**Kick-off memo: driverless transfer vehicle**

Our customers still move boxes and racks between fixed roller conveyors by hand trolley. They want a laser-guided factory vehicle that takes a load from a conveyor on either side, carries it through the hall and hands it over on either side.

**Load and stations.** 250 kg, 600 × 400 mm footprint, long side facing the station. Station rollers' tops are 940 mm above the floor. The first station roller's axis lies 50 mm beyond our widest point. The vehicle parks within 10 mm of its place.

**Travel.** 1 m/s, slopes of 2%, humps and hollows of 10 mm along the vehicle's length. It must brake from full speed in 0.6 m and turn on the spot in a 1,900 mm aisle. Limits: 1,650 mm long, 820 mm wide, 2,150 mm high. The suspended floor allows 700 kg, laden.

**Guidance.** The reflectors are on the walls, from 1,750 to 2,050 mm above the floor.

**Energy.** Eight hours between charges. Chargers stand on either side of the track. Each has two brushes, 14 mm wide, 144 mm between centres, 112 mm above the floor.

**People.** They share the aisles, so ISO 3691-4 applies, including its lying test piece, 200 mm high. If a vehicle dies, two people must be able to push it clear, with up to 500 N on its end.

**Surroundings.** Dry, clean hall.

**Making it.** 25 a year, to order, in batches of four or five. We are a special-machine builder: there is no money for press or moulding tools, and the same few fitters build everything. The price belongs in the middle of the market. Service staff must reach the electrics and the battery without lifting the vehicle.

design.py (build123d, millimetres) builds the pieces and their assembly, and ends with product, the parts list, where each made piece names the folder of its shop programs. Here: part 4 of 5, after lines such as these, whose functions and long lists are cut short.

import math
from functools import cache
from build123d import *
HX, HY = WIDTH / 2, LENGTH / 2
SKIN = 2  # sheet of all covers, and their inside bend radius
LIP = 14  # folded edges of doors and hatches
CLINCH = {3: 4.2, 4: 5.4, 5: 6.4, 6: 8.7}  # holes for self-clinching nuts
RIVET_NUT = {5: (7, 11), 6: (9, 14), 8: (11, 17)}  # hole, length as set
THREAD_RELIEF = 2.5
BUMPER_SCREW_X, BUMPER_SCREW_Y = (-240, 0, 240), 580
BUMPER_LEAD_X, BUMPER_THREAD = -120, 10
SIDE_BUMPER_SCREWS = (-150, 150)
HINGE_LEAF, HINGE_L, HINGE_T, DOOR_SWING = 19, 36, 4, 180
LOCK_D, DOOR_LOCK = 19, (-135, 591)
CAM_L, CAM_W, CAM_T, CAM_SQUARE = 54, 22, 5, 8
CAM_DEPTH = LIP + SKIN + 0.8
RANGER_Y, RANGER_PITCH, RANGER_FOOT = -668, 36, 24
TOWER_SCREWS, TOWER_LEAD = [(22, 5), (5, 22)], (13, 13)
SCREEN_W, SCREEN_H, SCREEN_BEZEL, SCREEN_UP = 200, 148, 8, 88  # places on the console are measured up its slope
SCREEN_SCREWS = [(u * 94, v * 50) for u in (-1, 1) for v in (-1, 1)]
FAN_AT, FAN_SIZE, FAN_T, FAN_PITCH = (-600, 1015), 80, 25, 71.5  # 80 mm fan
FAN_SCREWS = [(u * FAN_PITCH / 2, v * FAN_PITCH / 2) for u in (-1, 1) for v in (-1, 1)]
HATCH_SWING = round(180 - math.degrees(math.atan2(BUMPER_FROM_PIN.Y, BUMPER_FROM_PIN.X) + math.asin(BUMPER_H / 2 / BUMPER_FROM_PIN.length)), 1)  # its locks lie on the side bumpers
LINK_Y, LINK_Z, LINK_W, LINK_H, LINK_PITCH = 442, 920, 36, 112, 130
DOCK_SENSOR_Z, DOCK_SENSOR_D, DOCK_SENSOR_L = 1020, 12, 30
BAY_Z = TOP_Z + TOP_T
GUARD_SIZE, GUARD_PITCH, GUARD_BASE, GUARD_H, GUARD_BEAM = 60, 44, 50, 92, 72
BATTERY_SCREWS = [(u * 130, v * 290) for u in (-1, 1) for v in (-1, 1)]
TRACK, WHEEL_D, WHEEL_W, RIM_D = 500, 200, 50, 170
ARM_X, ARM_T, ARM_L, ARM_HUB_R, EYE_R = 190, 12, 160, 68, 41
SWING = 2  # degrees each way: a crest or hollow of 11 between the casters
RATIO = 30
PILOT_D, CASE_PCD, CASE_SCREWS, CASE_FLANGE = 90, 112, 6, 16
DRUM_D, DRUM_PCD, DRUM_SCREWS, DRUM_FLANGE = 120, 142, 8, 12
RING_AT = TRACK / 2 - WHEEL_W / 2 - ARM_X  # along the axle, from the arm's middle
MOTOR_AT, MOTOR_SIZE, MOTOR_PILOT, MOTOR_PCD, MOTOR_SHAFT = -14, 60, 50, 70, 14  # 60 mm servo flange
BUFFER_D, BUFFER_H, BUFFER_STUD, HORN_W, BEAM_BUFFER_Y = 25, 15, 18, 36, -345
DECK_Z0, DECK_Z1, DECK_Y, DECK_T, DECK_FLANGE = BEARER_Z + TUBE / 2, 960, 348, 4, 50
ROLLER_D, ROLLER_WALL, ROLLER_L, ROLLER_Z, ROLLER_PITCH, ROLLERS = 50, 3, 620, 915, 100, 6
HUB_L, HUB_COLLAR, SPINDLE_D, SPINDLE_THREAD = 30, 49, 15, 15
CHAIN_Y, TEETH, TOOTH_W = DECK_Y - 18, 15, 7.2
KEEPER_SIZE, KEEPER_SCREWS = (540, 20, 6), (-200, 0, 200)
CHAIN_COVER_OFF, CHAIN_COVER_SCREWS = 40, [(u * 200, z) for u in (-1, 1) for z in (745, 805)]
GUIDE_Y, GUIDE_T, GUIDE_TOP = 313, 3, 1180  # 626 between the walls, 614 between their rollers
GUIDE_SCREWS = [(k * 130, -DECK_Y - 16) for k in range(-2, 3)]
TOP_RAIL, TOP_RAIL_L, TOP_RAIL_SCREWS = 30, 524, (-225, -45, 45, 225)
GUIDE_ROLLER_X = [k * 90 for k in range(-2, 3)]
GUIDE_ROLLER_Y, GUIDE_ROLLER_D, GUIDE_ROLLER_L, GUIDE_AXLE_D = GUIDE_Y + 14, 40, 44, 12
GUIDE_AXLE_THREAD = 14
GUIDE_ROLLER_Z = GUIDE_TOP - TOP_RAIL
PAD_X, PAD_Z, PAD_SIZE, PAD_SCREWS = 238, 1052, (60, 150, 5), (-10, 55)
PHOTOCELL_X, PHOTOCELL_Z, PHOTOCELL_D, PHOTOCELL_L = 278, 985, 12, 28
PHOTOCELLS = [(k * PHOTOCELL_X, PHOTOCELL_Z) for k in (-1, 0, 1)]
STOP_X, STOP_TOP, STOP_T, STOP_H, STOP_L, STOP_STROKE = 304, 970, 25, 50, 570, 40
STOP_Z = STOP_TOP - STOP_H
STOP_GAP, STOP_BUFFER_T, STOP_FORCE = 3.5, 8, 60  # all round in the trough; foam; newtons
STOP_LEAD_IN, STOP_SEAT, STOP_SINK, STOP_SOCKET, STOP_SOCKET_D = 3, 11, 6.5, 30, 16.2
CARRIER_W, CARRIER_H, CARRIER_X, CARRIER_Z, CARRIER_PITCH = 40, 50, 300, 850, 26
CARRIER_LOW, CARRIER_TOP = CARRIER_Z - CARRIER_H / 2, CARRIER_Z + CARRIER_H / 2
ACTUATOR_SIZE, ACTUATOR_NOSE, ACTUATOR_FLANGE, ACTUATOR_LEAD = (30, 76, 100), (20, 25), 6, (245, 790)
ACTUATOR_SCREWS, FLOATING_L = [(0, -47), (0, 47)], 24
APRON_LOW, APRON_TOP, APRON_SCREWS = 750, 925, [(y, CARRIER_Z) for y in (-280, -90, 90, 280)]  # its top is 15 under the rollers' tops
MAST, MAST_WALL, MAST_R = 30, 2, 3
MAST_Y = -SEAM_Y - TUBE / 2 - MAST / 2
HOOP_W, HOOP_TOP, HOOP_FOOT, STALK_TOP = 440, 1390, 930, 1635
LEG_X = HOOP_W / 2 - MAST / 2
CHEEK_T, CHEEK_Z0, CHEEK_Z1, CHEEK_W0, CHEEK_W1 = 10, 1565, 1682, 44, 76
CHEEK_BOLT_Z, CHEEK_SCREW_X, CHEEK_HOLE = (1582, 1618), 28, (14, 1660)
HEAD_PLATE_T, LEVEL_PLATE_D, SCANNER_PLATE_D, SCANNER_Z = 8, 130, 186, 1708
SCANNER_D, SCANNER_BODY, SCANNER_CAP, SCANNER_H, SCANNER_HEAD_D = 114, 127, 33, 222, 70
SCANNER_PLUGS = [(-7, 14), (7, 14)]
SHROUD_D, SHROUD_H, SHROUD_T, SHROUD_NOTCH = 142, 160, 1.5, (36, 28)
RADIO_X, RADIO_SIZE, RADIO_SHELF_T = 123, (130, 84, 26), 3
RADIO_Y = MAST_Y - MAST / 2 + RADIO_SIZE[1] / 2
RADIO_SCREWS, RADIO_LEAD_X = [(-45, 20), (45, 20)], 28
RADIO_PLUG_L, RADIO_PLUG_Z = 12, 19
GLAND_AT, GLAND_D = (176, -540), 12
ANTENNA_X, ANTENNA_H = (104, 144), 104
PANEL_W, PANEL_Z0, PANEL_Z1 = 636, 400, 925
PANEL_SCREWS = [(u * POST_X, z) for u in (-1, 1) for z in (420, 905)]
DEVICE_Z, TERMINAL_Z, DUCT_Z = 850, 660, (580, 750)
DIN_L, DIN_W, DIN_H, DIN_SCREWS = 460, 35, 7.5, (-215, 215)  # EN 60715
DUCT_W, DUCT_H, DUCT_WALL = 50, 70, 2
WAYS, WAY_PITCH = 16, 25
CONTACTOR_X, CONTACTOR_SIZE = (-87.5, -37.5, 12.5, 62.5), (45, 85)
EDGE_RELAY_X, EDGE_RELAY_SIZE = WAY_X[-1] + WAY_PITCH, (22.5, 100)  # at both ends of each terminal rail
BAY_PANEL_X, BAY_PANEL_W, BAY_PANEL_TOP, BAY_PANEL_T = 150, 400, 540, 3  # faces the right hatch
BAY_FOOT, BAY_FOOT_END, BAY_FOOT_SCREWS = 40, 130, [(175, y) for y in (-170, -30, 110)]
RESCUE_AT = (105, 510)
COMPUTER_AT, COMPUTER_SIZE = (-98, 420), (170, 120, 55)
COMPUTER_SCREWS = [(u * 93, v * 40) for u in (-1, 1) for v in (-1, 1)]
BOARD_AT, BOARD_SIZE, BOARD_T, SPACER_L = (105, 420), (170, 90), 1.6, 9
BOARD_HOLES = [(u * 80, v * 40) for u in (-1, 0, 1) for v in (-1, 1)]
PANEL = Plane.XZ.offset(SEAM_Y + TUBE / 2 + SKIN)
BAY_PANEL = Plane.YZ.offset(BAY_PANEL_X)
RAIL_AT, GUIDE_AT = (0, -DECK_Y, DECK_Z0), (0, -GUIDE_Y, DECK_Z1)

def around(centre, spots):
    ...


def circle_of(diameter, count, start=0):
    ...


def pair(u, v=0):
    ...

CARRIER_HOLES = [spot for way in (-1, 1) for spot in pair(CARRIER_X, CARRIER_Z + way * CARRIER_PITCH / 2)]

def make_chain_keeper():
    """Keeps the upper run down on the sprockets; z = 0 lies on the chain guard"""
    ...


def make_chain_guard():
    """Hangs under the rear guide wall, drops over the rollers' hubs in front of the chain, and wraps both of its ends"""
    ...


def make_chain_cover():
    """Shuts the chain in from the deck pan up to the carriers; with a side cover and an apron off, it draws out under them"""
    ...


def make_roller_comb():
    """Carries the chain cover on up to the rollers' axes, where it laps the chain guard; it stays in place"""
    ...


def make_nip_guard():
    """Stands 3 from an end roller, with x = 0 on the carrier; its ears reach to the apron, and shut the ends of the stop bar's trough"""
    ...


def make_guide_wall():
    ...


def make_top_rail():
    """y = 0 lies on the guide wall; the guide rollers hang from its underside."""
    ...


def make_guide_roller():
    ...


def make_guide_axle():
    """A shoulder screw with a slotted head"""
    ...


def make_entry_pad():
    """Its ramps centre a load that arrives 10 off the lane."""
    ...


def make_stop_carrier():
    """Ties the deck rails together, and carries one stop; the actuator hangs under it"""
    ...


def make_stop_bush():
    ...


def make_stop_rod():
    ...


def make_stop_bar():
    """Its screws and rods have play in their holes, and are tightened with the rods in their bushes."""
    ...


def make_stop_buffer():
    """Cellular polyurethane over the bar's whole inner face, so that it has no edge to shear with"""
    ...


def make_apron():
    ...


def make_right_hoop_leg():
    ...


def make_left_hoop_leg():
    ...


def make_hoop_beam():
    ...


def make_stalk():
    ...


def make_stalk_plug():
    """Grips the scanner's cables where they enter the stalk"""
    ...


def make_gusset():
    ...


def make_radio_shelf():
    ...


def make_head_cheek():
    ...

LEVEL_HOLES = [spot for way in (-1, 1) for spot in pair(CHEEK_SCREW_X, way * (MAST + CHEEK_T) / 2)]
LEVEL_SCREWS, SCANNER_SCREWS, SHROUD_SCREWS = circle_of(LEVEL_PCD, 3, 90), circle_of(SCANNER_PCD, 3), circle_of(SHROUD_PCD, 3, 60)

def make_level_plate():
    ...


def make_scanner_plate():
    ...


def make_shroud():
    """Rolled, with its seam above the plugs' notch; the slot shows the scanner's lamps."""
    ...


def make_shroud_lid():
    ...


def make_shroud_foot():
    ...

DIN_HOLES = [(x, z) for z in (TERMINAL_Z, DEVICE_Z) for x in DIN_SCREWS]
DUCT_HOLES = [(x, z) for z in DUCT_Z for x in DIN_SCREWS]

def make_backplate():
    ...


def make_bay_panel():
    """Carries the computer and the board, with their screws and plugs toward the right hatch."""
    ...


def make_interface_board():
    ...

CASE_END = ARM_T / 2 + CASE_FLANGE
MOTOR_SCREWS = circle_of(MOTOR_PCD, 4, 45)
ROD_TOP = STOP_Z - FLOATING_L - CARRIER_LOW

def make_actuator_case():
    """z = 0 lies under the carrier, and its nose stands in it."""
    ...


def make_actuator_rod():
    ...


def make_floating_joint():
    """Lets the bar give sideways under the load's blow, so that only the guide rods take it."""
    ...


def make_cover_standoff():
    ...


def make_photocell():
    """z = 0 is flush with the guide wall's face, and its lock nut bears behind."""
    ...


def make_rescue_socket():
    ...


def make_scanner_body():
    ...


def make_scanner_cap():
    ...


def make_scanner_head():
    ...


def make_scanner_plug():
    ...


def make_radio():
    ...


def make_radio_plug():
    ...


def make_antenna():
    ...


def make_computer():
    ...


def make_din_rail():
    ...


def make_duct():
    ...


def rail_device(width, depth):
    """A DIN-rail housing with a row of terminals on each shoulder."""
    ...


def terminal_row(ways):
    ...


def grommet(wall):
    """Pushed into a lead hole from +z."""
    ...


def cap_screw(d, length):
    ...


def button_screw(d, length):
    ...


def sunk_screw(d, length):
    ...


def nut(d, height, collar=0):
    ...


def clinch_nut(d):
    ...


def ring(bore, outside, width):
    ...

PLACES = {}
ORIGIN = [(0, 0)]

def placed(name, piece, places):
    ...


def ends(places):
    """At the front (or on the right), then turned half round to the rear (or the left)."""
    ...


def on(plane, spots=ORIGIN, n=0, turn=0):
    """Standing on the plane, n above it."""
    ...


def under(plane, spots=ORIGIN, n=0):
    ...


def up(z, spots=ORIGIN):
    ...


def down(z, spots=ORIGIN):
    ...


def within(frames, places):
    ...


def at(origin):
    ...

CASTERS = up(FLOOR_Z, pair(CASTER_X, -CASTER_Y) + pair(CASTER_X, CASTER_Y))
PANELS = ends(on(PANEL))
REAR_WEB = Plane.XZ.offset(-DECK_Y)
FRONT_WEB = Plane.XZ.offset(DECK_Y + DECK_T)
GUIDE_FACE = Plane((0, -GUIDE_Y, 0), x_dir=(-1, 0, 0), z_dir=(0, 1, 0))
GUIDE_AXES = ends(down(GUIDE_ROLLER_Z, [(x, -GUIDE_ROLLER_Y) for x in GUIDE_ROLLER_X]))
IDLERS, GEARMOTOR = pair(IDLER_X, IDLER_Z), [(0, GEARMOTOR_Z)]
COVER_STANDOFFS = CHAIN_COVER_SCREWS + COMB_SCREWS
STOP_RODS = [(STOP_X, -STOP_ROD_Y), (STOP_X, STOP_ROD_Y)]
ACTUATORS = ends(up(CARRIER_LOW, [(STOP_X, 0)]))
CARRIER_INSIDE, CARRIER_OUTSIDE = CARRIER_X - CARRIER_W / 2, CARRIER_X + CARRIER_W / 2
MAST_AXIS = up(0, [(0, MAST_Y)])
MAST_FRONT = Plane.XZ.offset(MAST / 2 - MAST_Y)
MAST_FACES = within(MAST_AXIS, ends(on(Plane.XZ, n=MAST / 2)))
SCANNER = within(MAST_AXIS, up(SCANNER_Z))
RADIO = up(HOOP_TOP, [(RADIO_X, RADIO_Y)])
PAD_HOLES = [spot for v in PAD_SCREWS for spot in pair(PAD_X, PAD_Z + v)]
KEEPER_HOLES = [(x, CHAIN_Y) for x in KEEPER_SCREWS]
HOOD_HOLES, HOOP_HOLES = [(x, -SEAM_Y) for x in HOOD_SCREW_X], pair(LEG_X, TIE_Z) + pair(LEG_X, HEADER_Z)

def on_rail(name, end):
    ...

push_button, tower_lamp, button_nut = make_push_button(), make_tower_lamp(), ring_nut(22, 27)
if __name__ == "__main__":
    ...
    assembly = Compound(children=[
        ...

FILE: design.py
        *placed("Chain guard", make_chain_guard(), up(DECK_Z1, [(0, CHAIN_Y)])),  # Chain guard
        *placed("Cover standoff", make_cover_standoff(), on(REAR_WEB, COVER_STANDOFFS)),  # Cover standoff
        *placed("Chain cover", make_chain_cover(), on(REAR_WEB, [(0, CARRIER_LOW)], CHAIN_COVER_OFF)),  # Chain cover
        *placed("Roller comb", make_roller_comb(), on(REAR_WEB, [(0, ROLLER_Z)], CHAIN_COVER_OFF)),  # Roller comb
        *placed("Chain cover screw", button_screw(5, 10), on(REAR_WEB, COVER_STANDOFFS, CHAIN_COVER_OFF + SKIN)),  # Chain cover screw
        *placed("Chain keeper", make_chain_keeper(), down(DECK_Z1 - SKIN, [(0, CHAIN_Y)])),  # Chain keeper
        *placed("Keeper screw", sunk_screw(4, 16), down(DECK_Z1 - SKIN - KEEPER_SIZE[2], KEEPER_HOLES)),  # Keeper screw
        *placed("Keeper nut", nut(4, 3.2, 1.8), up(DECK_Z1 + GUIDE_T, KEEPER_HOLES)),  # Keeper nut
        *placed("Guide wall", make_guide_wall(), ends(at(GUIDE_AT))),  # Guide wall
        *placed("Guide wall screw", cap_screw(6, 12), ends(up(DECK_Z1 + GUIDE_T, GUIDE_SCREWS))),  # Guide wall screw
        *placed("Guide wall nut", clinch_nut(6), ends(down(DECK_Z1 - DECK_T, GUIDE_SCREWS))),  # Guide wall nut
        *placed("Top rail", make_top_rail(), ends(up(GUIDE_ROLLER_Z, [(0, -GUIDE_Y - GUIDE_T)]))),  # Top rail
        *placed("Top rail screw", button_screw(5, 12), ends(on(GUIDE_FACE, [(x, GUIDE_TOP - TOP_RAIL / 2) for x in TOP_RAIL_SCREWS]))),  # Top rail screw
        *placed("Guide roller", make_guide_roller(), within(GUIDE_AXES, up(0.45))),  # Guide roller
        *placed("Guide axle", make_guide_axle(), GUIDE_AXES),  # Guide axle
        *placed("Entry pad", make_entry_pad(), ends(on(GUIDE_FACE, pair(PAD_X, PAD_Z)))),  # Entry pad
        *placed("Pad screw", sunk_screw(5, 10), ends(on(GUIDE_FACE, PAD_HOLES, PAD_SIZE[2]))),  # Pad screw
        *placed("Pad nut", clinch_nut(5), ends(under(GUIDE_FACE, PAD_HOLES, -GUIDE_T))),  # Pad nut
        *placed("Photocell", make_photocell(), ends(under(GUIDE_FACE, PHOTOCELLS))),  # Photocell
        *placed("Stop carrier", make_stop_carrier(), ends(up(CARRIER_Z, [(CARRIER_X, 0)]))),  # Stop carrier
        *placed("Carrier screw", cap_screw(8, 16), ends(on(FRONT_WEB, CARRIER_HOLES))),  # Carrier screw
        *placed("Stop bush", make_stop_bush(), ends(up(CARRIER_TOP, STOP_RODS))),  # Stop bush
        *placed("Stop rod", make_stop_rod(), ends(up(STOP_Z + STOP_SOCKET, STOP_RODS))),  # Stop rod
        *placed("Stop bar", make_stop_bar(), ends(up(STOP_Z, [(STOP_X, 0)]))),  # Stop bar
        *placed("Stop bar screw", cap_screw(6, 25), ends(up(STOP_TOP - STOP_SINK, STOP_RODS))),  # Stop bar screw
        *placed("Stop lift screw", cap_screw(6, 55), ends(up(STOP_TOP - STOP_SINK, [(STOP_X, 0)]))),  # Stop lift screw
        *placed("Stop buffer", make_stop_buffer(), ends(under(Plane.YZ, [(0, STOP_Z + STOP_H / 2)], STOP_X - STOP_T / 2))),  # Stop buffer
        *placed("Actuator case", make_actuator_case(), ACTUATORS),  # Actuator case
        *placed("Actuator rod", make_actuator_rod(), ACTUATORS),  # Actuator rod
        *placed("Floating joint", make_floating_joint(), within(ACTUATORS, up(ROD_TOP))),  # Floating joint
        *placed("Actuator screw", cap_screw(5, 16), within(ACTUATORS, down(-ACTUATOR_FLANGE, ACTUATOR_SCREWS))),  # Actuator screw
        *placed("Apron", make_apron(), ends(up(APRON_LOW, [(CARRIER_OUTSIDE, 0)]))),  # Apron
        *placed("Apron screw", button_screw(5, 12), ends(on(Plane.YZ, APRON_SCREWS, CARRIER_OUTSIDE + SKIN))),  # Apron screw
        *placed("Nip guard", make_nip_guard(), ends(up(CARRIER_Z, [(CARRIER_INSIDE, 0)]))),  # Nip guard
        *placed("Nip guard screw", button_screw(5, 12), ends(under(Plane.YZ, APRON_SCREWS, CARRIER_INSIDE - SKIN))),  # Nip guard screw
        *placed("Right hoop leg", make_right_hoop_leg(), up(HOOP_FOOT, [(LEG_X, MAST_Y)])),  # Right hoop leg
        *placed("Left hoop leg", make_left_hoop_leg(), up(HOOP_FOOT, [(-LEG_X, MAST_Y)])),  # Left hoop leg
        *placed("Hoop beam", make_hoop_beam(), within(MAST_AXIS, up(HOOP_TOP - MAST / 2))),  # Hoop beam
        *placed("Stalk", make_stalk(), within(MAST_AXIS, up(HOOP_TOP))),  # Stalk
        *placed("Stalk plug", make_stalk_plug(), within(MAST_AXIS, up(STALK_TOP))),  # Stalk plug
        *placed("Beam grommet", grommet(MAST_WALL), up(HOOP_TOP, [(RADIO_LEAD_X, MAST_Y)])),  # Beam grommet
        *placed("Gusset", make_gusset(), within(MAST_FACES, up(0, [(0, HOOP_TOP)]))),  # Gusset
        *placed("Radio shelf", make_radio_shelf(), RADIO),  # Radio shelf
        *placed("Hoop screw", cap_screw(6, 16), on(MAST_FRONT, HOOP_HOLES, MAST_WALL - MAST)),  # Hoop screw
        *placed("Wireless client", make_radio(), within(RADIO, up(RADIO_SHELF_T))),  # Wireless client
        *placed("Radio plug", make_radio_plug(), within(RADIO, under(Plane.YZ, [(MAST_Y - RADIO_Y, RADIO_SHELF_T + RADIO_PLUG_Z)], -RADIO_SIZE[0] / 2))),  # Radio plug
        *placed("Wireless client screw", button_screw(4, 12), within(RADIO, down(0, RADIO_SCREWS))),  # Wireless client screw
        *placed("Antenna", make_antenna(), on(MAST_FRONT, [(x, HOOP_TOP + RADIO_SHELF_T + RADIO_SIZE[2] / 2) for x in ANTENNA_X])),  # Antenna
        *placed("Head cheek", make_head_cheek(), within(MAST_FACES, up(0, [(0, CHEEK_Z0)]))),  # Head cheek
        *placed("Cheek bolt", cap_screw(6, 60), on(MAST_FRONT, [(0, z) for z in CHEEK_BOLT_Z], CHEEK_T)),  # Cheek bolt
        *placed("Cheek nut", nut(6, 5.2, 1.8), under(MAST_FRONT, [(0, z) for z in CHEEK_BOLT_Z], -MAST - CHEEK_T)),  # Cheek nut
        *placed("Level plate", make_level_plate(), within(MAST_AXIS, up(CHEEK_Z1))),  # Level plate
        *placed("Level plate screw", cap_screw(5, 16), within(MAST_AXIS, up(CHEEK_Z1 + HEAD_PLATE_T, LEVEL_HOLES))),  # Level plate screw
        *placed("Levelling screw", cap_screw(6, 25), within(MAST_AXIS, down(CHEEK_Z1, LEVEL_SCREWS))),  # Levelling screw
        *placed("Levelling nut", nut(6, 3), within(MAST_AXIS, up(CHEEK_Z1 + HEAD_PLATE_T, LEVEL_SCREWS) + up(SCANNER_Z - HEAD_PLATE_T - 3, LEVEL_SCREWS))),  # Levelling nut
        *placed("Scanner plate", make_scanner_plate(), SCANNER),  # Scanner plate
        *placed("Scanner body", make_scanner_body(), SCANNER),  # Scanner body
        *placed("Scanner cap", make_scanner_cap(), SCANNER),  # Scanner cap
        *placed("Scanner head", make_scanner_head(), SCANNER),  # Scanner head
        *placed("Scanner plug", make_scanner_plug(), within(SCANNER, on(Plane.YZ, SCANNER_PLUGS, SCANNER_D / 2 + 3))),  # Scanner plug
        *placed("Scanner screw", cap_screw(5, 16), within(SCANNER, down(-HEAD_PLATE_T, SCANNER_SCREWS))),  # Scanner screw
        *placed("Shroud foot", make_shroud_foot(), SCANNER),  # Shroud foot
        *placed("Shroud", make_shroud(), within(SCANNER, up(SHROUD_T))),  # Shroud
        *placed("Shroud lid", make_shroud_lid(), within(SCANNER, up(SHROUD_T + SHROUD_H))),  # Shroud lid
        *placed("Shroud screw", button_screw(4, 8), within(SCANNER, up(SHROUD_T, SHROUD_SCREWS))),  # Shroud screw
        *placed("Backplate", make_backplate(), within(PANELS, up(0, [(0, PANEL_Z0)]))),  # Backplate
        *placed("Backplate screw", button_screw(5, 12), within(PANELS, up(0, PANEL_SCREWS))),  # Backplate screw
        *placed("Backplate nut", clinch_nut(4), within(PANELS, down(-SKIN, DIN_HOLES + DUCT_HOLES))),  # Backplate nut
        *placed("DIN rail", make_din_rail(), within(PANELS, up(0, [(0, TERMINAL_Z), (0, DEVICE_Z)]))),  # DIN rail
        *placed("DIN rail screw", button_screw(4, 6), within(PANELS, up(1, DIN_HOLES))),  # DIN rail screw
        *placed("Wiring duct", make_duct(), within(PANELS, up(0, [(0, z) for z in DUCT_Z]))),  # Wiring duct
        *placed("Duct screw", button_screw(4, 6), within(PANELS, up(DUCT_WALL, DUCT_HOLES))),  # Duct screw
        *placed("Terminal strip", terminal_row(WAYS), on(PANEL, [(0, TERMINAL_Z)], DIN_H)),  # Terminal strip
        *placed("Power terminal", terminal_row(WAYS // 2), within(PANELS[1:], up(DIN_H, [(-WAYS * WAY_PITCH / 4, TERMINAL_Z)]))),  # Power terminal
        *placed("Remote IO", terminal_row(WAYS // 2), within(PANELS[1:], up(DIN_H, [(WAYS * WAY_PITCH / 4, TERMINAL_Z)]))),  # Remote IO
        *placed("Edge relay", rail_device(*EDGE_RELAY_SIZE), within(PANELS, up(DIN_H, pair(EDGE_RELAY_X, TERMINAL_Z)))),  # Edge relay
        *on_rail("Sounder", 0),  # Sounder
        *on_rail("Safety controller", 0),  # Safety controller
        *on_rail("Stop driver", 0),  # Stop driver
        *on_rail("PLC", 0),  # PLC
        *on_rail("Ethernet switch", 0),  # Ethernet switch
        *on_rail("Isolator", 1),  # Isolator
        *on_rail("Fuse holder", 1),  # Fuse holder
        *on_rail("Converter", 1),  # Converter
        *on_rail("Deck driver", 1),  # Deck driver
        *placed("Contactor", rail_device(*CONTACTOR_SIZE), within(PANELS[1:], up(DIN_H, [(x, DEVICE_Z) for x in CONTACTOR_X]))),  # Contactor
        *placed("Bay panel", make_bay_panel(), up(BAY_Z, [(BAY_PANEL_X, 0)])),  # Bay panel
        *placed("Bay panel screw", button_screw(5, 8), up(BAY_Z + BAY_PANEL_T, BAY_FOOT_SCREWS)),  # Bay panel screw
        *placed("Rescue socket", make_rescue_socket(), on(BAY_PANEL, [RESCUE_AT])),  # Rescue socket
        *placed("Socket nut", button_nut, under(BAY_PANEL, [RESCUE_AT], -BAY_PANEL_T)),  # Socket nut
        *placed("Navigation computer", make_computer(), on(BAY_PANEL, [COMPUTER_AT])),  # Navigation computer
        *placed("Computer screw", button_screw(4, 8), on(BAY_PANEL, around(COMPUTER_AT, COMPUTER_SCREWS), SKIN)),  # Computer screw
        *placed("Computer nut", clinch_nut(4), under(BAY_PANEL, around(COMPUTER_AT, COMPUTER_SCREWS), -BAY_PANEL_T)),  # Computer nut
        *placed("Board standoff", ring(3, CLINCH[3], BAY_PANEL_T + SPACER_L), on(BAY_PANEL, around(BOARD_AT, BOARD_HOLES), -BAY_PANEL_T)),  # Board standoff
        *placed("Interface board", make_interface_board(), on(BAY_PANEL, [BOARD_AT], SPACER_L)),  # Interface board
        *placed("Board screw", cap_screw(3, 6), on(BAY_PANEL, around(BOARD_AT, BOARD_HOLES), SPACER_L + BOARD_T)),  # Board screw
    ])

    # ------------------------------------------------------------ the pieces

    def made(name, material, finish, **more):
        return {name: {"folder": name.lower().replace(" ", "_"), "material": material, "finish": finish, **more}}

    def bought(name, what, finish, grams, *threads, **more):
        return {name: {"bought": what, "finish": finish, "grams": grams, **({"threads": [t for some in threads for t in some]} if threads else {}), **more}}

    def standard(what, *names):
        """Button and countersunk heads, which show on the covers, are stainless."""
        return {name: {"bought": what, **({"finish": "stainless steel"} if what.startswith(("ISO7380", "ISO10642")) else {})} for name in names}

    def thread(d, pitch, n0, n1, spots=ORIGIN, plane=Plane.XY, male=False):
        return [{"male": male, "d": d, "pitch": pitch, "from": list(plane.from_local_coords((u, v, n0))), "to": list(plane.from_local_coords((u, v, n1)))} for u, v in spots]

    def rivet_nuts(d, pitch, *names):
        return {name: bought(name, f"blind rivet nut M{d}, flush head", "zinc steel", d - 3, thread(d, pitch, -d, -RIVET_NUT[d][1]))[name] for name in names}

    def family(material, finish, *names):
        return {name: made(name, material, finish)[name] for name in names}

    WHITE, GREY, BLACK, ALUMINIUM, STEEL, SHEET = "white paint", "#8d9296 paint", "black paint", "aluminium 6061-T6", "mild steel S235", "steel DC01"
    REDUCER = "planetary hub reducer 30:1, two stages, 110 N m, 5 kN radial"
    MOTOR = "servo motor 48 V 400 W 3000 rpm 1.27 N m, with 24 V spring brake and two-channel safety encoder"
    CASTER = "swivel castor 100 mm, polyurethane, 300 kg"
    GUARD = "safety laser scanner 270 degrees, 24 V 4 W"
    NAVIGATOR = "laser navigation scanner 24 V 36 W, its head on a motor at 8 Hz"
    TOWER = "LED signal tower 60 mm, three tiers, 24 V 3 W"
    GEARMOTOR_UNIT = "brushless gear motor 24 V 60 W, 40:1, with Hall sensors"
    ACTUATOR = f"linear actuator 24 V 10 W, {STOP_FORCE} N, 25 mm/s, 40 mm, self-locking screw, with end switches"
    ROLLER = "conveyor roller 50 x 3 with a hardened sprocket 08B-1 of 15 teeth, on ball bearings, spindle 15 tapped M8, 696 between rails, 250 kg"  # an end roller may carry the whole load
    RADIO_UNIT = "wireless client, 24 V 6 W"
    IDLER = "idler sprocket 08B-1, 15 teeth, on a ball bearing"
    HINGE = "torque hinge 38 x 36, 2 N m of friction, 180 degrees"
    SCREEN = "touchscreen 7 inch, 24 V 9 W"
    BUTTON_THREAD = thread(22, 1, 0, -16, male=True)
    LOCK_THREAD = thread(LOCK_D, 1, 0, -LIP, male=True)
    PLUG_THREAD = thread(6, 1, 0.3 - CAM_DEPTH - CAM_T, 13.3 - CAM_DEPTH - CAM_T)

    BUMPER_THREADS = [thread(5, 0.8, 0, BUMPER_THREAD, [(x, 0) for x in BUMPER_SCREW_X], Plane.XZ), *[thread(5, 0.8, way * HX, way * (HX + BUMPER_THREAD), [(HY - BUMPER_SCREW_Y, 0)], Plane.YZ) for way in (-1, 1)]]

    pieces = {
        **family(STEEL, GREY, "Front floor plate", "Floor plate", "Web", "Front bulkhead", "Bulkhead", "Pivot lug", "Top plate", "Sill lug"),
        **family(STEEL, GREY, "Post foot", "Right hand post", "Left hand post", "Lifting plug", "Bearer", "Cross rail"),
        **family(STEEL, BLACK, "Swing arm", "Pivot boss", "Rocker beam", "Caster pad", "Deck rail"),
        **family(STEEL, WHITE, "Right hoop leg", "Left hoop leg", "Hoop beam", "Stalk", "Gusset", "Radio shelf", "Shell stiffener"),
        **family(SHEET, WHITE, "Front shell", "Rear shell", "Front roof", "Rear roof", "Console", "Niche wall", "Niche shelf", "Niche face", "Stop bracket", "Door jamb", "Door", "Hood"),
        **family(SHEET, WHITE, "End skirt", "Slot ledge", "Slot liner", "Side skirt", "Wheel arch", "Sill", "Side cover", "Shroud", "Shroud lid", "Shroud foot", "Sensor cover", "Sensor frame"),
        **made("Hatch", "aluminium 5052-H32", WHITE),
        **family("galvanised steel DX51D", "zinc steel", "Backplate", "Bay panel", "Battery tray", "Ranger bracket", "Chain cover", "Roller comb"),
        **family("stainless steel 304", "stainless steel", "Guide wall", "Chain guard", "Nip guard", "Apron", "Lock cam"),
        **made("Guide axle", "stainless steel 303", "stainless steel"),
        **made("Stop rod", "alloy steel 42CrMo4", "chrome"),
        **family(ALUMINIUM, "aluminium", "Adapter ring", "Top rail", "Stop carrier", "Stop bar", "Head cheek", "Level plate", "Scanner plate"),
        **family("steel C45", "zinc steel", "Pivot pin", "Idler spacer"),
        **family("phosphor bronze", "bronze", "Pivot bush", "Stop bush"),
        **family("acetal (POM)", "black plastic", "Battery runner", "Entry pad", "Chain keeper"),
        **made("Charge block", "phenolic laminate", "black plastic"),
        **made("Guide roller", "acetal (POM)", "#c4c6d0 plastic"),
        **family(STEEL, "zinc steel", "Tray keeper", "Clamp ring", "Idler slide", "Jack bracket"),
        **made("Charge contact", "copper", "copper"),
        **made("Stalk plug", "rubber NR", "black rubber"),
        **made("Stop buffer", "foam", "black rubber"),
        **made("Sign panel", "acrylic", "#d6dae3 plastic"),
        **family("aluminium 5052-H32", "aluminium", "Name plate", "Deck pan", "Levelling plate"),
        **made("Interface board", "FR4", "#1f6b3a plastic"),
        **bought("Reducer case", REDUCER, "blackened steel", 2300, thread(6, 1, ARM_T / 2, CASE_END - 1, circle_of(CASE_PCD, CASE_SCREWS)), thread(5, 0.8, MOTOR_AT, MOTOR_AT + 12, MOTOR_SCREWS)),
        **bought("Reducer drum", REDUCER, "blackened steel", 2900, thread(6, 1, RING_AT, RING_AT - DRUM_FLANGE, circle_of(DRUM_PCD, DRUM_SCREWS))),
        **bought("Reducer sun", REDUCER, "steel", 200),
        **bought("Reducer bearing", REDUCER, "steel", 270),
        **bought("Reducer seal", REDUCER, "black rubber", 25, material="rubber NBR"),
        **bought("Motor stator", MOTOR, "#2b2d31 paint", 950),
        **bought("Motor rotor", MOTOR, "steel", 450),
        **bought("Motor brake", MOTOR, "#55585e paint", 400),
        **bought("Motor encoder", MOTOR, "black plastic", 100),
        **bought("Tyre", "press-on tyre 200 x 50 x 170, antistatic polyurethane 93 Shore A on a steel band, 500 kg", "#e2621b plastic", 1200),
        **bought("Caster plate", CASTER, "zinc steel", 500),
        **bought("Caster fork", CASTER, "zinc steel", 380),
        **bought("Caster wheel", CASTER, "#b9bcb8 plastic", 550),
        **bought("Rocker buffer", "rubber buffer 25 x 15 with a stud M6 x 18", "black rubber", 22, thread(6, 1, 0, -BUFFER_STUD, male=True)),
        **bought("Static strap", "antistatic drag strap", "black rubber", 20, material="rubber"),
        **bought("Safety scanner base", GUARD, "#1f6fc0 paint", 200, thread(5, 0.8, 0, 12, pair(GUARD_PITCH / 2))),
        **bought("Safety scanner hood", GUARD, "black plastic", 50),
        **bought("Distance sensor", "laser distance sensor 24 V 2 W", "black plastic", 70, thread(4, 0.7, 0, 9, pair(RANGER_PITCH / 2))),
        **bought("Servo drive", "servo drive 48 V, 12 A, 36 A peak, CAN, safe torque off, separate 24 V logic supply, inrush limiter", "#2b2d31 paint", 650),
        **bought("Battery", "LiFePO4 battery 48 V 60 Ah, 100 A, with BMS protection and thermistor", "#2f4f38 paint", 35000, thread(6, 1, 0, 12, BATTERY_SCREWS)),
        **bought("Fixed leaf", HINGE, "#6f7276 paint", 22),
        **bought("Moving leaf", HINGE, "#6f7276 paint", 22),
        **bought("Flush pull", "snap-in flush pull 108 x 48", "#3c3f44 plastic", 25, material="ABS"),
        **bought("Door lock", "quarter-turn cam lock 19 mm with detent", "chrome", 25, LOCK_THREAD),
        **bought("Door lock plug", "quarter-turn cam lock 19 mm with detent", "chrome", 15, PLUG_THREAD),
        **bought("Hatch lock", "quarter-turn plate lock 19 mm with detent", "#8f9296 paint", 60, LOCK_THREAD),
        **bought("Hatch lock plug", "quarter-turn plate lock 19 mm with detent", "chrome", 15, PLUG_THREAD),
        **bought("Lock nut", "panel nut M19x1", "zinc steel", 4, thread(LOCK_D, 1, 0, 4)),
        **bought("Touchscreen", SCREEN, "#26262c plastic", 650, thread(3, 0.5, 0, SCREEN_BEZEL - 1, SCREEN_SCREWS)),
        **bought("Touchscreen glass", SCREEN, "#5b6f92 plastic", 100),
        **bought("Start button", "push button 22 mm, green, 24 V", "#1f7a34 plastic", 35, BUTTON_THREAD),
        **bought("Reset button", "push button 22 mm, metal, 24 V", "chrome", 35, BUTTON_THREAD),
        **bought("Key switch", "key switch 22 mm, 24 V", "chrome", 60, BUTTON_THREAD),
        **bought("Stop button", "emergency stop button 22 mm, two NC contacts, 24 V", "#d8261c plastic", 60, BUTTON_THREAD),
        **bought("Stop collar", "guard collar for a 22 mm stop button", "#f2c92a plastic", 25),
        **bought("Button nut", "panel nut M22x1", "zinc steel", 6, thread(22, 1, 0, 4)),
        **bought("Tower base", TOWER, "#cfc99b plastic", 110, thread(4, 0.7, 0, 10, TOWER_SCREWS)),
        **bought("Green lamp", TOWER, "#14452a plastic", 60),
        **bought("Amber lamp", TOWER, "#d9531e plastic", 60),
        **bought("Red lamp", TOWER, "#a81f22 plastic", 60),
        **bought("Tower cap", TOWER, "#cfc99b plastic", 30),
        **bought("Fan", "fan 80 x 25, 24 V 2 W", "black plastic", 85, thread(4, 0.7, 0, -FAN_T, FAN_SCREWS)),
        **bought("End bumper", "safety edge 56 x 40 on aluminium carrier, mitred U, 24 V, 8k2", "#26242a rubber", 1500, *BUMPER_THREADS),
        **bought("Side bumper", "safety edge 56 x 40 on aluminium carrier, 450 long, 24 V, 8k2", "#26242a rubber", 600, thread(5, 0.8, 0, BUMPER_THREAD, [(y, 0) for y in SIDE_BUMPER_SCREWS], Plane.YZ)),
        **bought("Optical link", "infrared data link 8 bit, 24 V 2 W", "#34373c plastic", 120, thread(4, 0.7, -SKIN, -12, [(0, -LINK_PITCH / 2), (0, LINK_PITCH / 2)])),
        **bought("Dock sensor", "retro-reflective sensor M12, 24 V 0.5 W", "black plastic", 15, thread(DOCK_SENSOR_D, 1, 0, 4 - DOCK_SENSOR_L, male=True)),
        **bought("Dock sensor nut", "panel nut M12x1", "zinc steel", 3, thread(DOCK_SENSOR_D, 1, 0, 4)),
        **bought("Roller tube", ROLLER, "zinc steel", 2350),
        **bought("Sprocket hub", ROLLER, "blackened steel", 350),
        **bought("Roller spindle", ROLLER, "zinc steel", 960, *[thread(8, 1.25, way * DECK_Y, way * (DECK_Y - SPINDLE_THREAD)) for way in (-1, 1)]),
        **bought("Cover standoff", "hexagon standoff M5 x 40, male and female", "zinc steel", 16, thread(5, 0.8, 0, -6, male=True), thread(5, 0.8, CHAIN_COVER_OFF, CHAIN_COVER_OFF - 12)),
        **bought("Gearmotor case", GEARMOTOR_UNIT, "#9a9da2 paint", 1900),
        **bought("Gearmotor shaft", GEARMOTOR_UNIT, "steel", 110),
        **bought("Motor sprocket", "sprocket 08B-1, 15 teeth, bore 15 with keyway", "blackened steel", 350, thread(5, 0.8, 7.5, HUB_COLLAR / 2, [(0, 10)], Plane.XZ)),
        **bought("Idler sprocket", IDLER, "blackened steel", 170),
        **bought("Idler race", IDLER, "steel", 30),
        **bought("Chain", "roller chain 08B-1, 106 links with its connecting link", "blackened steel", 1000),
        **bought("Actuator case", ACTUATOR, "#2b2d31 paint", 620),
        **bought("Actuator rod", ACTUATOR, "stainless steel", 50, thread(6, 1, ROD_TOP, ROD_TOP - 13)),
        **bought("Floating joint", "floating joint M6, 2 mm of side play", "blackened steel", 35, thread(6, 1, 0, -10, male=True), thread(6, 1, FLOATING_L, FLOATING_L - 13)),
        **bought("Photocell", "through-beam photocell M12, sender or receiver, 24 V 0.5 W", "black plastic", 15, thread(PHOTOCELL_D, 1, 0.5, GUIDE_T, male=True)),
        **bought("Radio plug", RADIO_UNIT, "black plastic", 10),
        **bought("Wireless client", RADIO_UNIT, "#e4e8e4 plastic", 350, thread(4, 0.7, 0, 11, RADIO_SCREWS),
                 thread(6, 0.75, RADIO_SIZE[1] / 2, RADIO_SIZE[1] / 2 - 8, [(x - RADIO_X, RADIO_SIZE[2] / 2) for x in ANTENNA_X], Plane.XZ)),
        **bought("Antenna", "rod antenna 2.4 and 5 GHz, angled", "black plastic", 15, thread(6, 0.75, 0, -7, male=True)),
        **bought("Scanner body", NAVIGATOR, "#1f6fc0 paint", 1800, thread(5, 0.8, 0, 12, SCANNER_SCREWS)),
        **bought("Scanner cap", NAVIGATOR, "black plastic", 300),
        **bought("Scanner head", NAVIGATOR, "black plastic", 250),
        **bought("Scanner plug", NAVIGATOR, "black plastic", 20),
        **bought("Hood grommet", "rubber grommet 6 x 10, for 2 mm sheet", "black rubber", 1, material="rubber"),
        **bought("Beam grommet", "rubber grommet 6 x 10, for 2 mm sheet", "black rubber", 1, material="rubber"),
        **bought("Rail grommet", "rubber grommet 6 x 10, for 4 mm sheet", "black rubber", 1, material="rubber"),
        **bought("DIN rail", "DIN rail EN 60715, 35 x 7.5", "zinc steel", 160),
        **bought("Wiring duct", "slotted wiring duct 50 x 70", "#9aa0a6 plastic", 200, material="PVC"),
        **bought("Terminal strip", "row of plug-in terminals, 16 groups, 24 V 15 A, with fuse and varistor terminals, for DIN rail", "#7d838a plastic", 900, material="PA6"),
        **bought("Power terminal", "row of power terminals 10 mm2, 8 pairs, 48 V 57 A, with fuse terminals, for DIN rail", "#7d838a plastic", 550, material="PA6"),
        **bought("Remote IO", "remote I/O station on Ethernet, 24 V 6 W, 16 safe inputs, 8 safe outputs, 64 standard channels, for DIN rail", "#c9ccd0 plastic", 750, material="PC"),
        **bought("Edge relay", "safety edge relay 24 V 3 W, for two 8k2 edges, two safety contacts, PL d, for DIN rail", "#f2c92a plastic", 180, material="PC"),
        **bought("Stop driver", "reversing DC motor driver 24 V, two channels of 3 A with current limit, for DIN rail", "#2f7d4f plastic", 150, material="PC"),
        **bought("Rescue socket", "keyed panel socket 22 mm, two poles, 24 V", "black plastic", 30, BUTTON_THREAD),
        **bought("Socket nut", "panel nut M22x1", "zinc steel", 6, thread(22, 1, 0, 4)),
        **bought("Cable lug", "crimp lug M6 for 6 mm2, tinned copper", "zinc steel", 4, material="copper"),
        **bought("Gland nut", "gland lock nut M12x1.5", "black plastic", 1, thread(GLAND_D, 1.5, 0, 4)),
        **bought("Cover nut", "blind rivet nut M5, flat head", "zinc steel", 2, thread(5, 0.8, -5, -RIVET_NUT[5][1])),
        **bought("Sounder", "sounder 24 V 2 W, for DIN rail", "#3c3f44 plastic", 90, material="PC"),
        **bought("Safety controller", "safety controller 24 V 8 W, with two-axis speed monitor, two-pole tested outputs of 2 A and relay outputs, for DIN rail", "#f2c92a plastic", 500, material="PC"),
        **bought("PLC", "programmable controller 24 V 12 W, for DIN rail", "#3c3f44 plastic", 650, material="PC"),
        **bought("Ethernet switch", "Ethernet switch, 8 ports, 24 V 4 W, for DIN rail", "#2a5d8f plastic", 350, material="PC"),
        **bought("Isolator", "isolator switch 48 V 63 A, for DIN rail", "#c0281e plastic", 250, material="PC"),
        **bought("Fuse holder", "fuse holder with 48 V 32 A fuse, for DIN rail", "#d8d8d2 plastic", 150, material="PC"),
        **bought("Contactor", "DC contactor 48 V 80 A, coil 24 V 4 W, for DIN rail", "#d8d8d2 plastic", 500, material="PC"),
        **bought("Converter", "DC converter 48 V to 24 V, 15 A, for DIN rail", "#b4b8bd plastic", 1100, material="PC"),
        **bought("Deck driver", "brushless motor driver 24 V 5 A, 10 A peak, safe torque off, for DIN rail", "#2f7d4f plastic", 250, material="PC"),
        **bought("Navigation computer", "fanless computer 24 V 25 W", "#2b2d31 paint", 1300),
        **{name: bought(name, "self-adhesive cable clip 20 x 20 with its tie", "#d8d8d2 plastic", 2, material="PA6")[name] for name in ("Floor clip", "Bay clip", "Skirt clip")},
        **rivet_nuts(5, 0.8, "Post nut", "Hood nut", "Pan nut"),
        **rivet_nuts(6, 1, "Hoop nut"),
        **rivet_nuts(8, 1.25, "Deck nut"),
        **standard("CLINCH M4", "Fixed leaf nut", "Moving leaf nut", "Sign nut", "Backplate nut", "Computer nut"),
        **bought("Pad nut", "self-clinching nut M5, hardened stainless steel, for stainless sheet to 90 HRB", "stainless steel", 1, thread(5, 0.8, 2, -0.9)),
        **standard("CLINCH M6", "Guide wall nut", "Rail nut"),
        **standard("STUD M4x12", "Sensor cover stud"),
        **standard("STANDOFF M3x12", "Board standoff"),
        "Roof gland": {"bought": "GLAND M12", "finish": "black plastic"},
        **standard("ISO2338 8x14", "Frame dowel"),
        **standard("ISO4026 M5x16", "Sprocket set screw"),
        **standard("ISO7089 M6", "Terminal washer", "Slide washer"),
        **standard("ISO7089 M10", "Idler washer"),
        **standard("ISO7089 M12", "Pivot washer"),
        **standard("ISO4032 M6", "Jack nut"),
        **standard("ISO4035 M6", "Levelling nut", "Height nut"),
        **standard("ISO10511 M4", "Keeper nut", "Sensor cover nut"),
        **standard("ISO7040 M6", "Cheek nut", "Contact nut"),
        **standard("ISO7040 M10", "Frame nut", "Idler nut"),
        **standard("ISO7040 M12", "Pivot nut"),
        **standard("ISO10642 M4x8", "Fixed leaf screw", "Moving leaf screw"),
        **standard("ISO10642 M4x16", "Keeper screw"),
        **standard("ISO10642 M5x10", "Pad screw"),
        **standard("ISO4762 M3x6", "Board screw"),
        **standard("ISO4762 M3x8", "Touchscreen screw"),
        **standard("ISO4762 M4x8", "Servo drive screw"),
        **standard("ISO4762 M5x12", "Safety scanner screw"),
        **standard("ISO4762 M5x16", "Motor screw", "Level plate screw", "Scanner screw", "Actuator screw"),
        **standard("ISO4762 M5x60", "Runner screw"),
        **standard("ISO4762 M6x12", "Guide wall screw", "Jack bracket screw"),
        **standard("ISO4762 M6x16", "Tray screw", "Tray stop screw", "Slide screw", "Hoop screw"),
        **standard("ISO4762 M6x20", "Terminal screw"),
        **standard("ISO4762 M6x25", "Reducer screw", "Levelling screw", "Stop bar screw"),
        **standard("ISO4762 M6x30", "Height screw"),
        **standard("ISO4762 M6x35", "Jack screw"),
        **standard("ISO4762 M6x55", "Gearmotor screw", "Stop lift screw"),
        **standard("ISO4762 M6x60", "Cheek bolt"),
        **standard("ISO4762 M6x65", "Wheel screw"),
        **standard("ISO4762 M8x14", "Caster screw"),
        **standard("ISO4762 M8x16", "Spindle screw", "Carrier screw"),
        **standard("ISO4762 M8x20", "Deck bolt"),
        **standard("ISO4762 M10x30", "Frame bolt"),
        **standard("ISO4762 M10x50", "Idler bolt"),
        **standard("ISO7380 M4x6", "DIN rail screw", "Duct screw"),
        **standard("ISO7380 M4x8", "Sign screw", "Shroud screw", "Computer screw"),
        **standard("ISO7380 M4x10", "Distance sensor screw", "Tower screw", "Optical link screw"),
        **standard("ISO7380 M4x12", "Fan screw", "Wireless client screw"),
        **standard("ISO7380 M4x14", "Contact screw"),
        **standard("ISO7380 M5x8", "Ranger bracket screw", "Bay panel screw"),
        **standard("ISO7380 M5x10", "End bumper screw", "Side bumper screw", "Chain cover screw"),
        **standard("ISO7380 M5x12", "Pan screw", "Hood screw", "Backplate screw", "End skirt screw", "Side skirt screw", "Sill screw", "Top rail screw", "Apron screw", "Nip guard screw"),
        **standard("ISO7380 M5x16", "Charge block screw", "Shell screw", "Side cover screw"),
        **standard("ISO7380 M6x12", "Strap screw", "Battery screw", "Cam screw"),
    }
    pieces["Guide axle"]["threads"] = thread(8, 1.25, -THREAD_RELIEF, -GUIDE_AXLE_THREAD, male=True)
    pieces["Top rail"]["threads"] = thread(8, 1.25, 0, 16, [(x, GUIDE_Y + GUIDE_T - GUIDE_ROLLER_Y) for x in GUIDE_ROLLER_X])

    # ------------------------------------------------------------ copies by name

    def every(*names):
        return [f"{name}-{k + 1}" for name in names for k in range(len(PLACES[name]))]

    def share(k, n, *names):
        """The k-th of n equal shares of each piece's copies."""
        return [copy for name in names for copy in every(name)[k * len(PLACES[name]) // n:(k + 1) * len(PLACES[name]) // n]]

    def one(name, k=0):
        return f"{name}-{k + 1}"

    def place_of(copy):
        name, _, number = copy.rpartition("-")
        return PLACES[name][int(number) - 1]

    def point(copy, *local):
        return [round(v, 3) for v in (place_of(copy) * Pos(*local or (0, 0, 0))).position]

    def axis(copy, way=(0, 0, 1)):
        return [round(v, 4) + 0 for v in (place_of(copy) * Pos(way)).position - place_of(copy).position]

    ENDS, SIDES, SIGNS = ("front", "rear"), ("right", "left"), (1, -1)
    LEAVES = [range(0, 2), range(2, 4), range(4, 7), range(7, 10)]  # of the two doors and the two hatches
    FLAPS = ["front door", "rear door", "right hatch", "left hatch"]
    FLAP_COPIES = every("Door", "Hatch")
    FLAP_LOCKS = [[0], [1], [2, 3], [4, 5]]
    BARRELS, PLUGS = every("Door lock", "Hatch lock"), every("Door lock plug", "Hatch lock plug")
    FLAP_PULLS = [[one("Flush pull", k) for k in locks] for locks in FLAP_LOCKS]
    SHELLS, ROOFS = every("Front shell", "Rear shell"), every("Front roof", "Rear roof")
    FLOORS, BULKHEADS = every("Front floor plate", "Floor plate"), every("Front bulkhead", "Bulkhead")
    POSTS = [one("Right hand post", 0), one("Left hand post", 0), one("Right hand post", 1), one("Left hand post", 1)]

    def leaves(flap, *names):
        return [copy for k in LEAVES[flap] for copy in share(k, len(PLACES["Fixed leaf"]), *names)]

    # ------------------------------------------------------------ what moves

    bodies, joints, stops, couples, drives = {"frame": every("Top plate")}, [], [], [], []

    def joint(name, parent, copies, where, way, kind="hinge", **more):
        bodies[name] = copies
        joints.append({"name": name, "type": kind, "on": parent, "moves": name, "at": where, "axis": way, **more})

    for k, side in enumerate(SIDES):
        arm, wheel, rotor = f"{side} arm", f"{side} wheel", f"{side} rotor"
        rocker = share(k, 2, "Swing arm", "Pivot boss", "Rocker beam", "Caster pad", "Pivot bush", "Rocker buffer") + share(1 - k, len(CASTERS), "Caster plate", "Caster screw")
        joint(arm, "frame", rocker + share(k, 2, "Reducer case", "Reducer bearing", "Reducer seal", "Reducer screw", "Motor stator", "Motor brake", "Motor encoder", "Motor screw"),
              point(one("Pivot boss", k)), [1, 0, 0], range=[-SWING, SWING])
        joint(wheel, arm, share(k, 2, "Reducer drum", "Adapter ring", "Tyre", "Clamp ring", "Wheel screw"), point(one("Tyre", k), 0, 0, WHEEL_W / 2), [1, 0, 0])
        joint(rotor, arm, share(k, 2, "Motor rotor", "Reducer sun"), point(one("Motor rotor", k)), [1, 0, 0])
        stops += [{"joint": arm, "at": SWING, "between": [one("Rocker buffer", 2 * k), one("Top plate")]}, {"joint": arm, "at": -SWING, "between": [one("Rocker buffer", 2 * k + 1), FLOORS[0]]}]
        couples.append({"follows": rotor, "drive": wheel, "ratio": RATIO, "between": [one("Reducer sun", k), one("Reducer drum", k)], "unit": True})
        drives.append({"joint": wheel, "by": [one("Motor stator", k), one("Motor rotor", k)], "rated": 34, "peak": 100, "speed": 600, "brake": True})

        stop = f"{side} stop"
        actuator = [one("Actuator rod", k), one("Actuator case", k)]
        joint(stop, "frame", share(k, 2, "Stop bar", "Stop rod", "Stop bar screw", "Stop lift screw", "Stop buffer", "Floating joint", "Actuator rod"), point(one("Stop bar", k)), [0, 0, 1], "slide", range=[-STOP_STROKE, 0], holds_by=actuator)
        stops += [{"joint": stop, "at": end, "between": actuator} for end in (-STOP_STROKE, 0)]
        drives.append({"joint": stop, "by": actuator[::-1], "rated": STOP_FORCE, "peak": STOP_FORCE, "speed": 25})  # the driver limits the current to the rated force

    for k, carrier in enumerate(("left arm", "right arm", "frame", "frame")):
        joint(f"caster {k + 1} swivel", carrier, [one("Caster fork", k)], point(one("Caster fork", k), 0, 0, -17), [0, 0, 1])
        joint(f"caster {k + 1} wheel", f"caster {k + 1} swivel", [one("Caster wheel", k)], point(one("Caster wheel", k)), [1, 0, 0])

    joint("deck motor", "frame", every("Gearmotor shaft", "Motor sprocket", "Sprocket set screw"), point(one("Motor sprocket")), [0, 1, 0])
    drives.append({"joint": "deck motor", "by": every("Gearmotor case", "Gearmotor shaft"), "rated": 6.5, "peak": 10, "speed": 450})
    for k in range(ROLLERS):
        joint(f"roller {k + 1}", "frame", share(k, ROLLERS, "Roller tube", "Sprocket hub"), point(one("Roller tube", k)), [0, 1, 0])
        couples.append({"follows": f"roller {k + 1}", "drive": "deck motor", "between": [one("Sprocket hub", k), one("Motor sprocket")], "belt": one("Chain")})
    for k in range(len(IDLERS)):
        joint(f"idler {k + 1}", "frame", [one("Idler sprocket", k)], point(one("Idler sprocket", k)), [0, 1, 0])
        couples.append({"follows": f"idler {k + 1}", "drive": "deck motor", "between": [one("Idler sprocket", k), one("Motor sprocket")], "belt": one("Chain"), "crossed": True})
    for k, copy in enumerate(every("Guide roller")):
        joint(f"guide roller {k + 1}", "frame", [copy], point(copy, 0, 0, GUIDE_ROLLER_L / 2), [0, 0, 1])

    joint("scanner head", "frame", every("Scanner head"), point(one("Scanner head"), 0, 0, SCANNER_BODY + SCANNER_CAP), [0, 0, 1])
    drives.append({"joint": "scanner head", "by": every("Scanner cap", "Scanner head"), "rated": 0.05, "peak": 0.1, "speed": 2880})

    for k, flap in enumerate(FLAPS):
        leaf, locks = one("Moving leaf", LEAVES[k][0]), {f"lock {n + 1}": n for n in FLAP_LOCKS[k]}
        carried = [FLAP_COPIES[k], *FLAP_PULLS[k], *leaves(k, "Moving leaf", "Moving leaf screw", "Moving leaf nut"), *[c for n in FLAP_LOCKS[k] for c in (BARRELS[n], one("Lock nut", n))]]
        hinge = [leaf, one("Fixed leaf", LEAVES[k][0])]
        swing, rest = (DOOR_SWING, hinge) if k < 2 else (HATCH_SWING, [BARRELS[FLAP_LOCKS[k][0]], share(k - 2, 2, "Side bumper")[0]])
        joint(flap, "frame", carried + (share(k, 2, "Sign panel", "Sign screw", "Sign nut") if k < 2 else []), point(leaf, 0, 0, HINGE_T), axis(leaf, (0, 1, 0)), range=[0, swing], after=dict.fromkeys(locks, 90), holds_by=hinge)
        stops += [{"joint": flap, "at": 0, "between": [FLAP_COPIES[k], every("Door jamb", "Side cover")[k]]}, {"joint": flap, "at": swing, "between": rest}]
        for lock, n in locks.items():
            joint(lock, flap, [PLUGS[n], one("Lock cam", n), one("Cam screw", n)], point(PLUGS[n]), axis(PLUGS[n]), range=[0, 90], holds_by=[PLUGS[n], BARRELS[n]])
            stops += [{"joint": lock, "at": end, "between": [PLUGS[n], BARRELS[n]]} for end in (0, 90)]

    # ------------------------------------------------------------ joins: MIG welds on frames, TIG on sheet

    def joined(how, firsts, seconds):
        """Each of the firsts to its own share of the seconds."""
        return [[firsts[k * len(firsts) // len(seconds)], second, how] for k, second in enumerate(seconds)]

    joins = [
        *joined("weld", FLOORS, BULKHEADS),
        *[link for plate in FLOORS + every("Top plate") for link in joined("weld", [plate], every("Web"))],
        *joined("weld", every("Top plate"), every("Pivot lug", "Sill lug") + BULKHEADS),
        *joined("weld", FLOORS[:1], every("Pivot lug")),
        *joined("weld", every("Swing arm"), every("Pivot boss")),
        *[link for name in ("Pivot boss", "Caster pad") for link in joined("weld", every("Rocker beam"), every(name))],
        *joined("press", every("Pivot boss"), every("Pivot bush")),
        *joined("press", every("Adapter ring"), every("Tyre")),  # the fit centres it, the clamp ring carries the torque
        *joined("press", every("Top plate"), every("Frame dowel")),
        *joined("weld", every("Post foot"), POSTS),
        *joined("weld", POSTS, every("Lifting plug")),
        *joined("weld", every("Bearer"), POSTS),
        *[link for k, pair_of_posts in enumerate(((0, 3), (1, 2))) for n in pair_of_posts for link in joined("weld", [POSTS[n]], share(k, 2, "Cross rail"))],
        *[link for name in ("Niche wall", "Niche face", "Stop bracket", "Door jamb", "Shell stiffener", "Sensor frame") for link in joined("weld", SHELLS, every(name))],
        *joined("weld", SHELLS, ROOFS),
        *joined("weld", every("Console"), [SHELLS[0], ROOFS[0]]),
        *joined("weld", every("Niche shelf"), every("Niche wall")),
        *joined("weld", every("Niche shelf"), every("Niche face")),
        *joined("glue", SHELLS[:1], every("Name plate")),
        *[link for k in range(len(FLAPS)) for link in joined("snap", [FLAP_COPIES[k]], FLAP_PULLS[k])],
        *joined("weld", every("Slot ledge"), every("End skirt")),
        *joined("weld", every("Slot ledge"), every("Slot liner")),
        *joined("weld", every("Side skirt"), every("Wheel arch")),
        *joined("press", every("Stop carrier"), every("Stop bush")),
        *joined("glue", every("Stop bar"), every("Stop buffer")),
        *joined("weld", every("Hoop beam"), every("Right hoop leg", "Left hoop leg", "Stalk", "Gusset", "Radio shelf")),
        *joined("weld", every("Stalk"), every("Gusset")),
        *joined("press", every("Stalk"), every("Stalk plug")),
        *[link for walls, rubber in ((every("Hood"), "Hood grommet"), (every("Hoop beam"), "Beam grommet"), ([one("Deck rail")], "Rail grommet")) for link in joined("snap", walls, every(rubber))],
        *joined("weld", every("Shroud"), every("Shroud lid", "Shroud foot")),
        *[link for name in ("Post nut", "Cover nut") for link in joined("crimp", POSTS, every(name))],  # rivet nuts are upset behind the wall
        *joined("crimp", [one("Cross rail", 2), one("Cross rail", 5)], every("Hood nut")),
        *joined("crimp", [one("Cross rail", 1), one("Cross rail", 2)], every("Hoop nut")),
        *[link for name in ("Pan nut", "Deck nut") for link in joined("crimp", every("Bearer"), every(name))],
        *[link for k, frame in enumerate(SHELLS + every("Sill")) for link in joined("press", [frame], leaves(k, "Fixed leaf nut")) + joined("press", [FLAP_COPIES[k]], leaves(k, "Moving leaf nut"))],
        *[link for sheet, nuts in (("Door", "Sign nut"), ("Deck rail", "Guide wall nut"), ("Guide wall", "Pad nut"), ("Backplate", "Backplate nut")) for link in joined("press", every(sheet), every(nuts))],
        *joined("press", every("Bay panel"), every("Computer nut", "Board standoff")),
        *joined("press", [one("Deck rail", 1)], every("Rail nut")),
        *joined("press", every("Sensor cover"), every("Sensor cover stud")),
        *[link for sheets, clips in ((FLOORS, "Floor clip"), (every("Top plate"), "Bay clip"), (every("Side skirt"), "Skirt clip")) for link in joined("glue", sheets, every(clips))],
        *joined("snap", [one("DIN rail", 0)], every("Terminal strip")),
        *joined("snap", [one("DIN rail", 2)], every("Power terminal", "Remote IO")),
        *joined("snap", [one("DIN rail", 0), one("DIN rail", 2)], every("Edge relay")),
        *joined("snap", [one("DIN rail", 1)], every("Sounder", "Safety controller", "Stop driver", "PLC", "Ethernet switch")),
        *joined("snap", [one("DIN rail", 3)], every("Isolator", "Fuse holder", "Contactor", "Converter", "Deck driver")),
    ]

    # ------------------------------------------------------------ order of assembly

    # Weldments are coated before anything is screwed to them. Screws and nuts in metal that have no nylon insert are set with medium threadlocker.
    ABOVE, BELOW = [0, 0, 1], [0, 0, -1]

    def put(copies, way=None, travel=60):
        return [{"put": copies, **({"from": way, "travel": travel} if way else {})}]

    def fit(copies, travel=70, back=False):
        """Each along its own z, those of one direction in one step."""
        ways = {}
        for copy in copies:
            ways.setdefault(tuple(axis(copy, (0, 0, -1 if back else 1))), []).append(copy)
        return [step for way, some in ways.items() for step in put(some, list(way), travel)]

    def from_the_flanks(name, lift):
        return [{"put": [c for c in every(name) if point(c)[0] * side > 0], "path": [[0, 0, lift], [side * 100, 0, 0]]} for side in SIGNS]

    def group(name, steps, way, travel):
        return [{"group": name, "steps": steps}, *put([f"@{name}"], way, travel)]

    def drive_module(k):
        def own(*names):
            return share(k, 2, *names)

        out, inward = [SIGNS[k], 0, 0], [-SIGNS[k], 0, 0]
        return group(f"{SIDES[k]} drive", [
            *put(own("Swing arm")), *put(own("Pivot boss"), out, 70), *put(own("Rocker beam"), out), *put(own("Caster pad"), BELOW), *fit(own("Pivot bush", "Rocker buffer")),
            *put(own("Reducer case", "Reducer drum", "Reducer sun", "Reducer bearing", "Reducer seal"), out), *fit(own("Reducer screw")),
            *put(own("Motor stator", "Motor rotor", "Motor brake", "Motor encoder"), inward), *fit(own("Motor screw")),
            *group(f"{SIDES[k]} tyre", [*put(own("Adapter ring")), *fit(own("Tyre"))], out, 70), *fit(own("Clamp ring")), *fit(own("Wheel screw")),
        ], BELOW, 220)

    def safety_scanner(k):
        def own(*names):
            return share(k, 2, *names)

        return [
            *group(f"{ENDS[k]} levelling plate", [
                *put(own("Levelling plate")), *fit(own("Height screw")), *fit(share(2 * k, 4, "Height nut")), *fit(share(2 * k + 1, 4, "Height nut")),
            ], BELOW, 60),
            *put(own("Safety scanner base", "Safety scanner hood"), axis(one("Safety scanner base", k), (1, 0, 0)), 140), *fit(own("Safety scanner screw")),
        ]

    def chain_drive():
        """All that holds or sets the gearmotor and the idlers is worked from outside the rear rail."""
        return [
            *group("gearmotor", [*put(every("Gearmotor case", "Gearmotor shaft")), *fit(every("Motor sprocket")), *fit(every("Sprocket set screw"), 50)], [0, 1, 0], 60), *fit(every("Gearmotor screw")),
            *fit(every("Idler slide", "Jack bracket")), *fit(every("Slide washer")), *fit(every("Slide screw", "Jack bracket screw")),
            *fit(every("Idler spacer")), *fit(every("Idler sprocket", "Idler race")), *fit(every("Idler bolt")), *fit(every("Idler washer")), *fit(every("Idler nut")),
            *[step for k in (0, 1) for step in group(f"jack {k + 1}", [*put([one("Jack screw", k)]), *fit([one("Jack nut", k)], back=True)], axis(one("Jack screw", k)), 40)],
        ]

    def load_stop(k):
        def own(*names):
            return share(k, 2, *names)

        return group(f"{SIDES[k]} stop built", [
            *put(own("Stop carrier")), *fit(own("Stop bush")), *put(own("Actuator case", "Actuator rod"), BELOW, 110), *fit(own("Actuator screw"), 110),
            *fit(own("Stop rod"), 140), *fit(own("Floating joint")), *fit(own("Stop bar")), *fit(own("Stop bar screw", "Stop lift screw", "Stop buffer")),
            *put(own("Apron"), [SIGNS[k], 0, 0]), *put(own("Nip guard"), [-SIGNS[k], 0, 0]), *fit(own("Apron screw", "Nip guard screw")),
        ], [SIGNS[k], 0, 0], 80)

    def guide(k):
        def own(*names):
            return share(k, 2, *names)

        keeper = [*put(every("Chain guard"), BELOW), *put(every("Chain keeper"), BELOW, 130), *fit(every("Keeper screw"), 130), *fit(every("Keeper nut"), 20)] if k else []
        return group(f"{ENDS[k]} guide", [
            *put(own("Guide wall")), *fit(own("Pad nut"), 20), *keeper, *fit(own("Entry pad")), *fit(own("Pad screw")), *fit(own("Photocell")),
            *group(f"{ENDS[k]} guide rollers", [*put(own("Top rail")), *fit(own("Guide roller")), *fit(own("Guide axle"))], [0, -SIGNS[k], 0], 50), *fit(own("Top rail screw")),
        ], ABOVE, 130)

    def deck_rail(k, way=None):
        return group(f"{ENDS[k]} rail", [*put([one("Deck rail", k)]), *fit(share(k, 2, "Guide wall nut") + (every("Rail nut") if k else []), 20)], way, 60)

    def backplate(k):
        def own(*names):
            return share(k, 2, *names)

        front = every("Terminal strip", "Sounder", "Safety controller", "Stop driver", "PLC", "Ethernet switch")
        rear = every("Power terminal", "Remote IO", "Isolator", "Fuse holder", "Contactor", "Converter", "Deck driver")
        return group(f"{ENDS[k]} electrics", [
            *put(own("Backplate")), *fit(own("Backplate nut"), 20), *fit(own("DIN rail", "Wiring duct")), *fit(own("DIN rail screw", "Duct screw"), 90), *fit((rear if k else front) + own("Edge relay")),
        ], [0, -SIGNS[k], 0], 200)

    def flap(k):
        """A door or hatch with its pulls, locks and hinges."""
        locks = FLAP_LOCKS[k]
        sign = [*fit(share(k, 2, "Sign nut"), 20), *fit(share(k, 2, "Sign panel")), *fit(share(k, 2, "Sign screw"))] if k < 2 else []
        cams = [*fit([one("Lock cam", n) for n in locks], 20, back=True), *fit([one("Cam screw", n) for n in locks], 20)]
        return [
            *group(f"{FLAPS[k]} built", [
                *put([FLAP_COPIES[k]]), *fit(leaves(k, "Moving leaf nut"), 20), *sign, *fit(FLAP_PULLS[k]), *fit([c for n in locks for c in (BARRELS[n], PLUGS[n])]), *fit([one("Lock nut", n) for n in locks]), *(cams if k > 1 else []),
                *fit(leaves(k, "Fixed leaf", "Moving leaf")), *fit(leaves(k, "Moving leaf screw")),
            ], axis(FLAP_PULLS[k][0]), 60),
            *fit(leaves(k, "Fixed leaf screw")), *(cams if k < 2 else []),
        ]

    def cabinet(k):
        def own(*names):
            return share(k, 2, *names)

        out, inward = [0, -SIGNS[k], 0], [0, SIGNS[k], 0]
        console = [] if k else [0]
        keys, stop_buttons = console + [1 + k], console + [1 + k]
        nuts = [one("Button nut", n) for n in console + [1 + n for n in keys] + [4 + n for n in stop_buttons] + [7 + 2 * k, 8 + 2 * k]]
        towers = [step for n in (2 * k, 2 * k + 1) for step in put(share(n, 4, "Tower base", "Green lamp", "Amber lamp", "Red lamp", "Tower cap"), out, 90)]
        screen = [] if k else [*fit(every("Name plate", "Roof gland")), *fit(every("Gland nut"), 20), *fit(every("Touchscreen", "Touchscreen glass"), 120), *fit(every("Touchscreen screw"), 30), *fit(every("Start button"), 100)]
        return group(f"{ENDS[k]} cabinet", [
            *put([SHELLS[k]]), *fit(leaves(k, "Fixed leaf nut"), 20), *put(own("Niche face"), inward, 220), *put(own("Niche shelf"), inward, 220), *put(own("Niche wall"), inward, 220),
            *put(own("Door jamb", "Shell stiffener", "Sensor frame"), inward, 220),
            *fit(own("Stop bracket"), back=True), *([] if k else put(every("Console"), inward, 220)), *put([ROOFS[k]], ABOVE),
            *towers, *fit(own("Tower screw"), 20), *screen, *fit(own("Reset button") + [one("Key switch", n) for n in keys] + [one("Stop collar", n) for n in stop_buttons], 100),
            *fit([one("Stop button", n) for n in stop_buttons], 100), *fit(nuts, 42), *fit(own("Fan"), 40, back=True), *fit(own("Fan screw")),
            *group(f"{ENDS[k]} sensor cover", [*put(own("Sensor cover")), *fit(own("Sensor cover stud"), 20, back=True)], out, 40), *fit(own("Sensor cover nut"), 20),
            *put(share(2 + k, 4, "End bumper"), out, 220), *fit(share(2 + k, 4, "End bumper screw"), 20), *flap(k),
        ], out, 260)

    def end_skirt(k):
        out = [0, -SIGNS[k], 0]
        return group(f"{ENDS[k]} skirt", [
            *put([one("End skirt", k)]), *put([one("Slot ledge", k)], ABOVE), *put([one("Slot liner", k)], ABOVE), *put(share(k, 4, "End bumper"), out, 220), *fit(share(k, 4, "End bumper screw"), 20),
        ], out, 260)
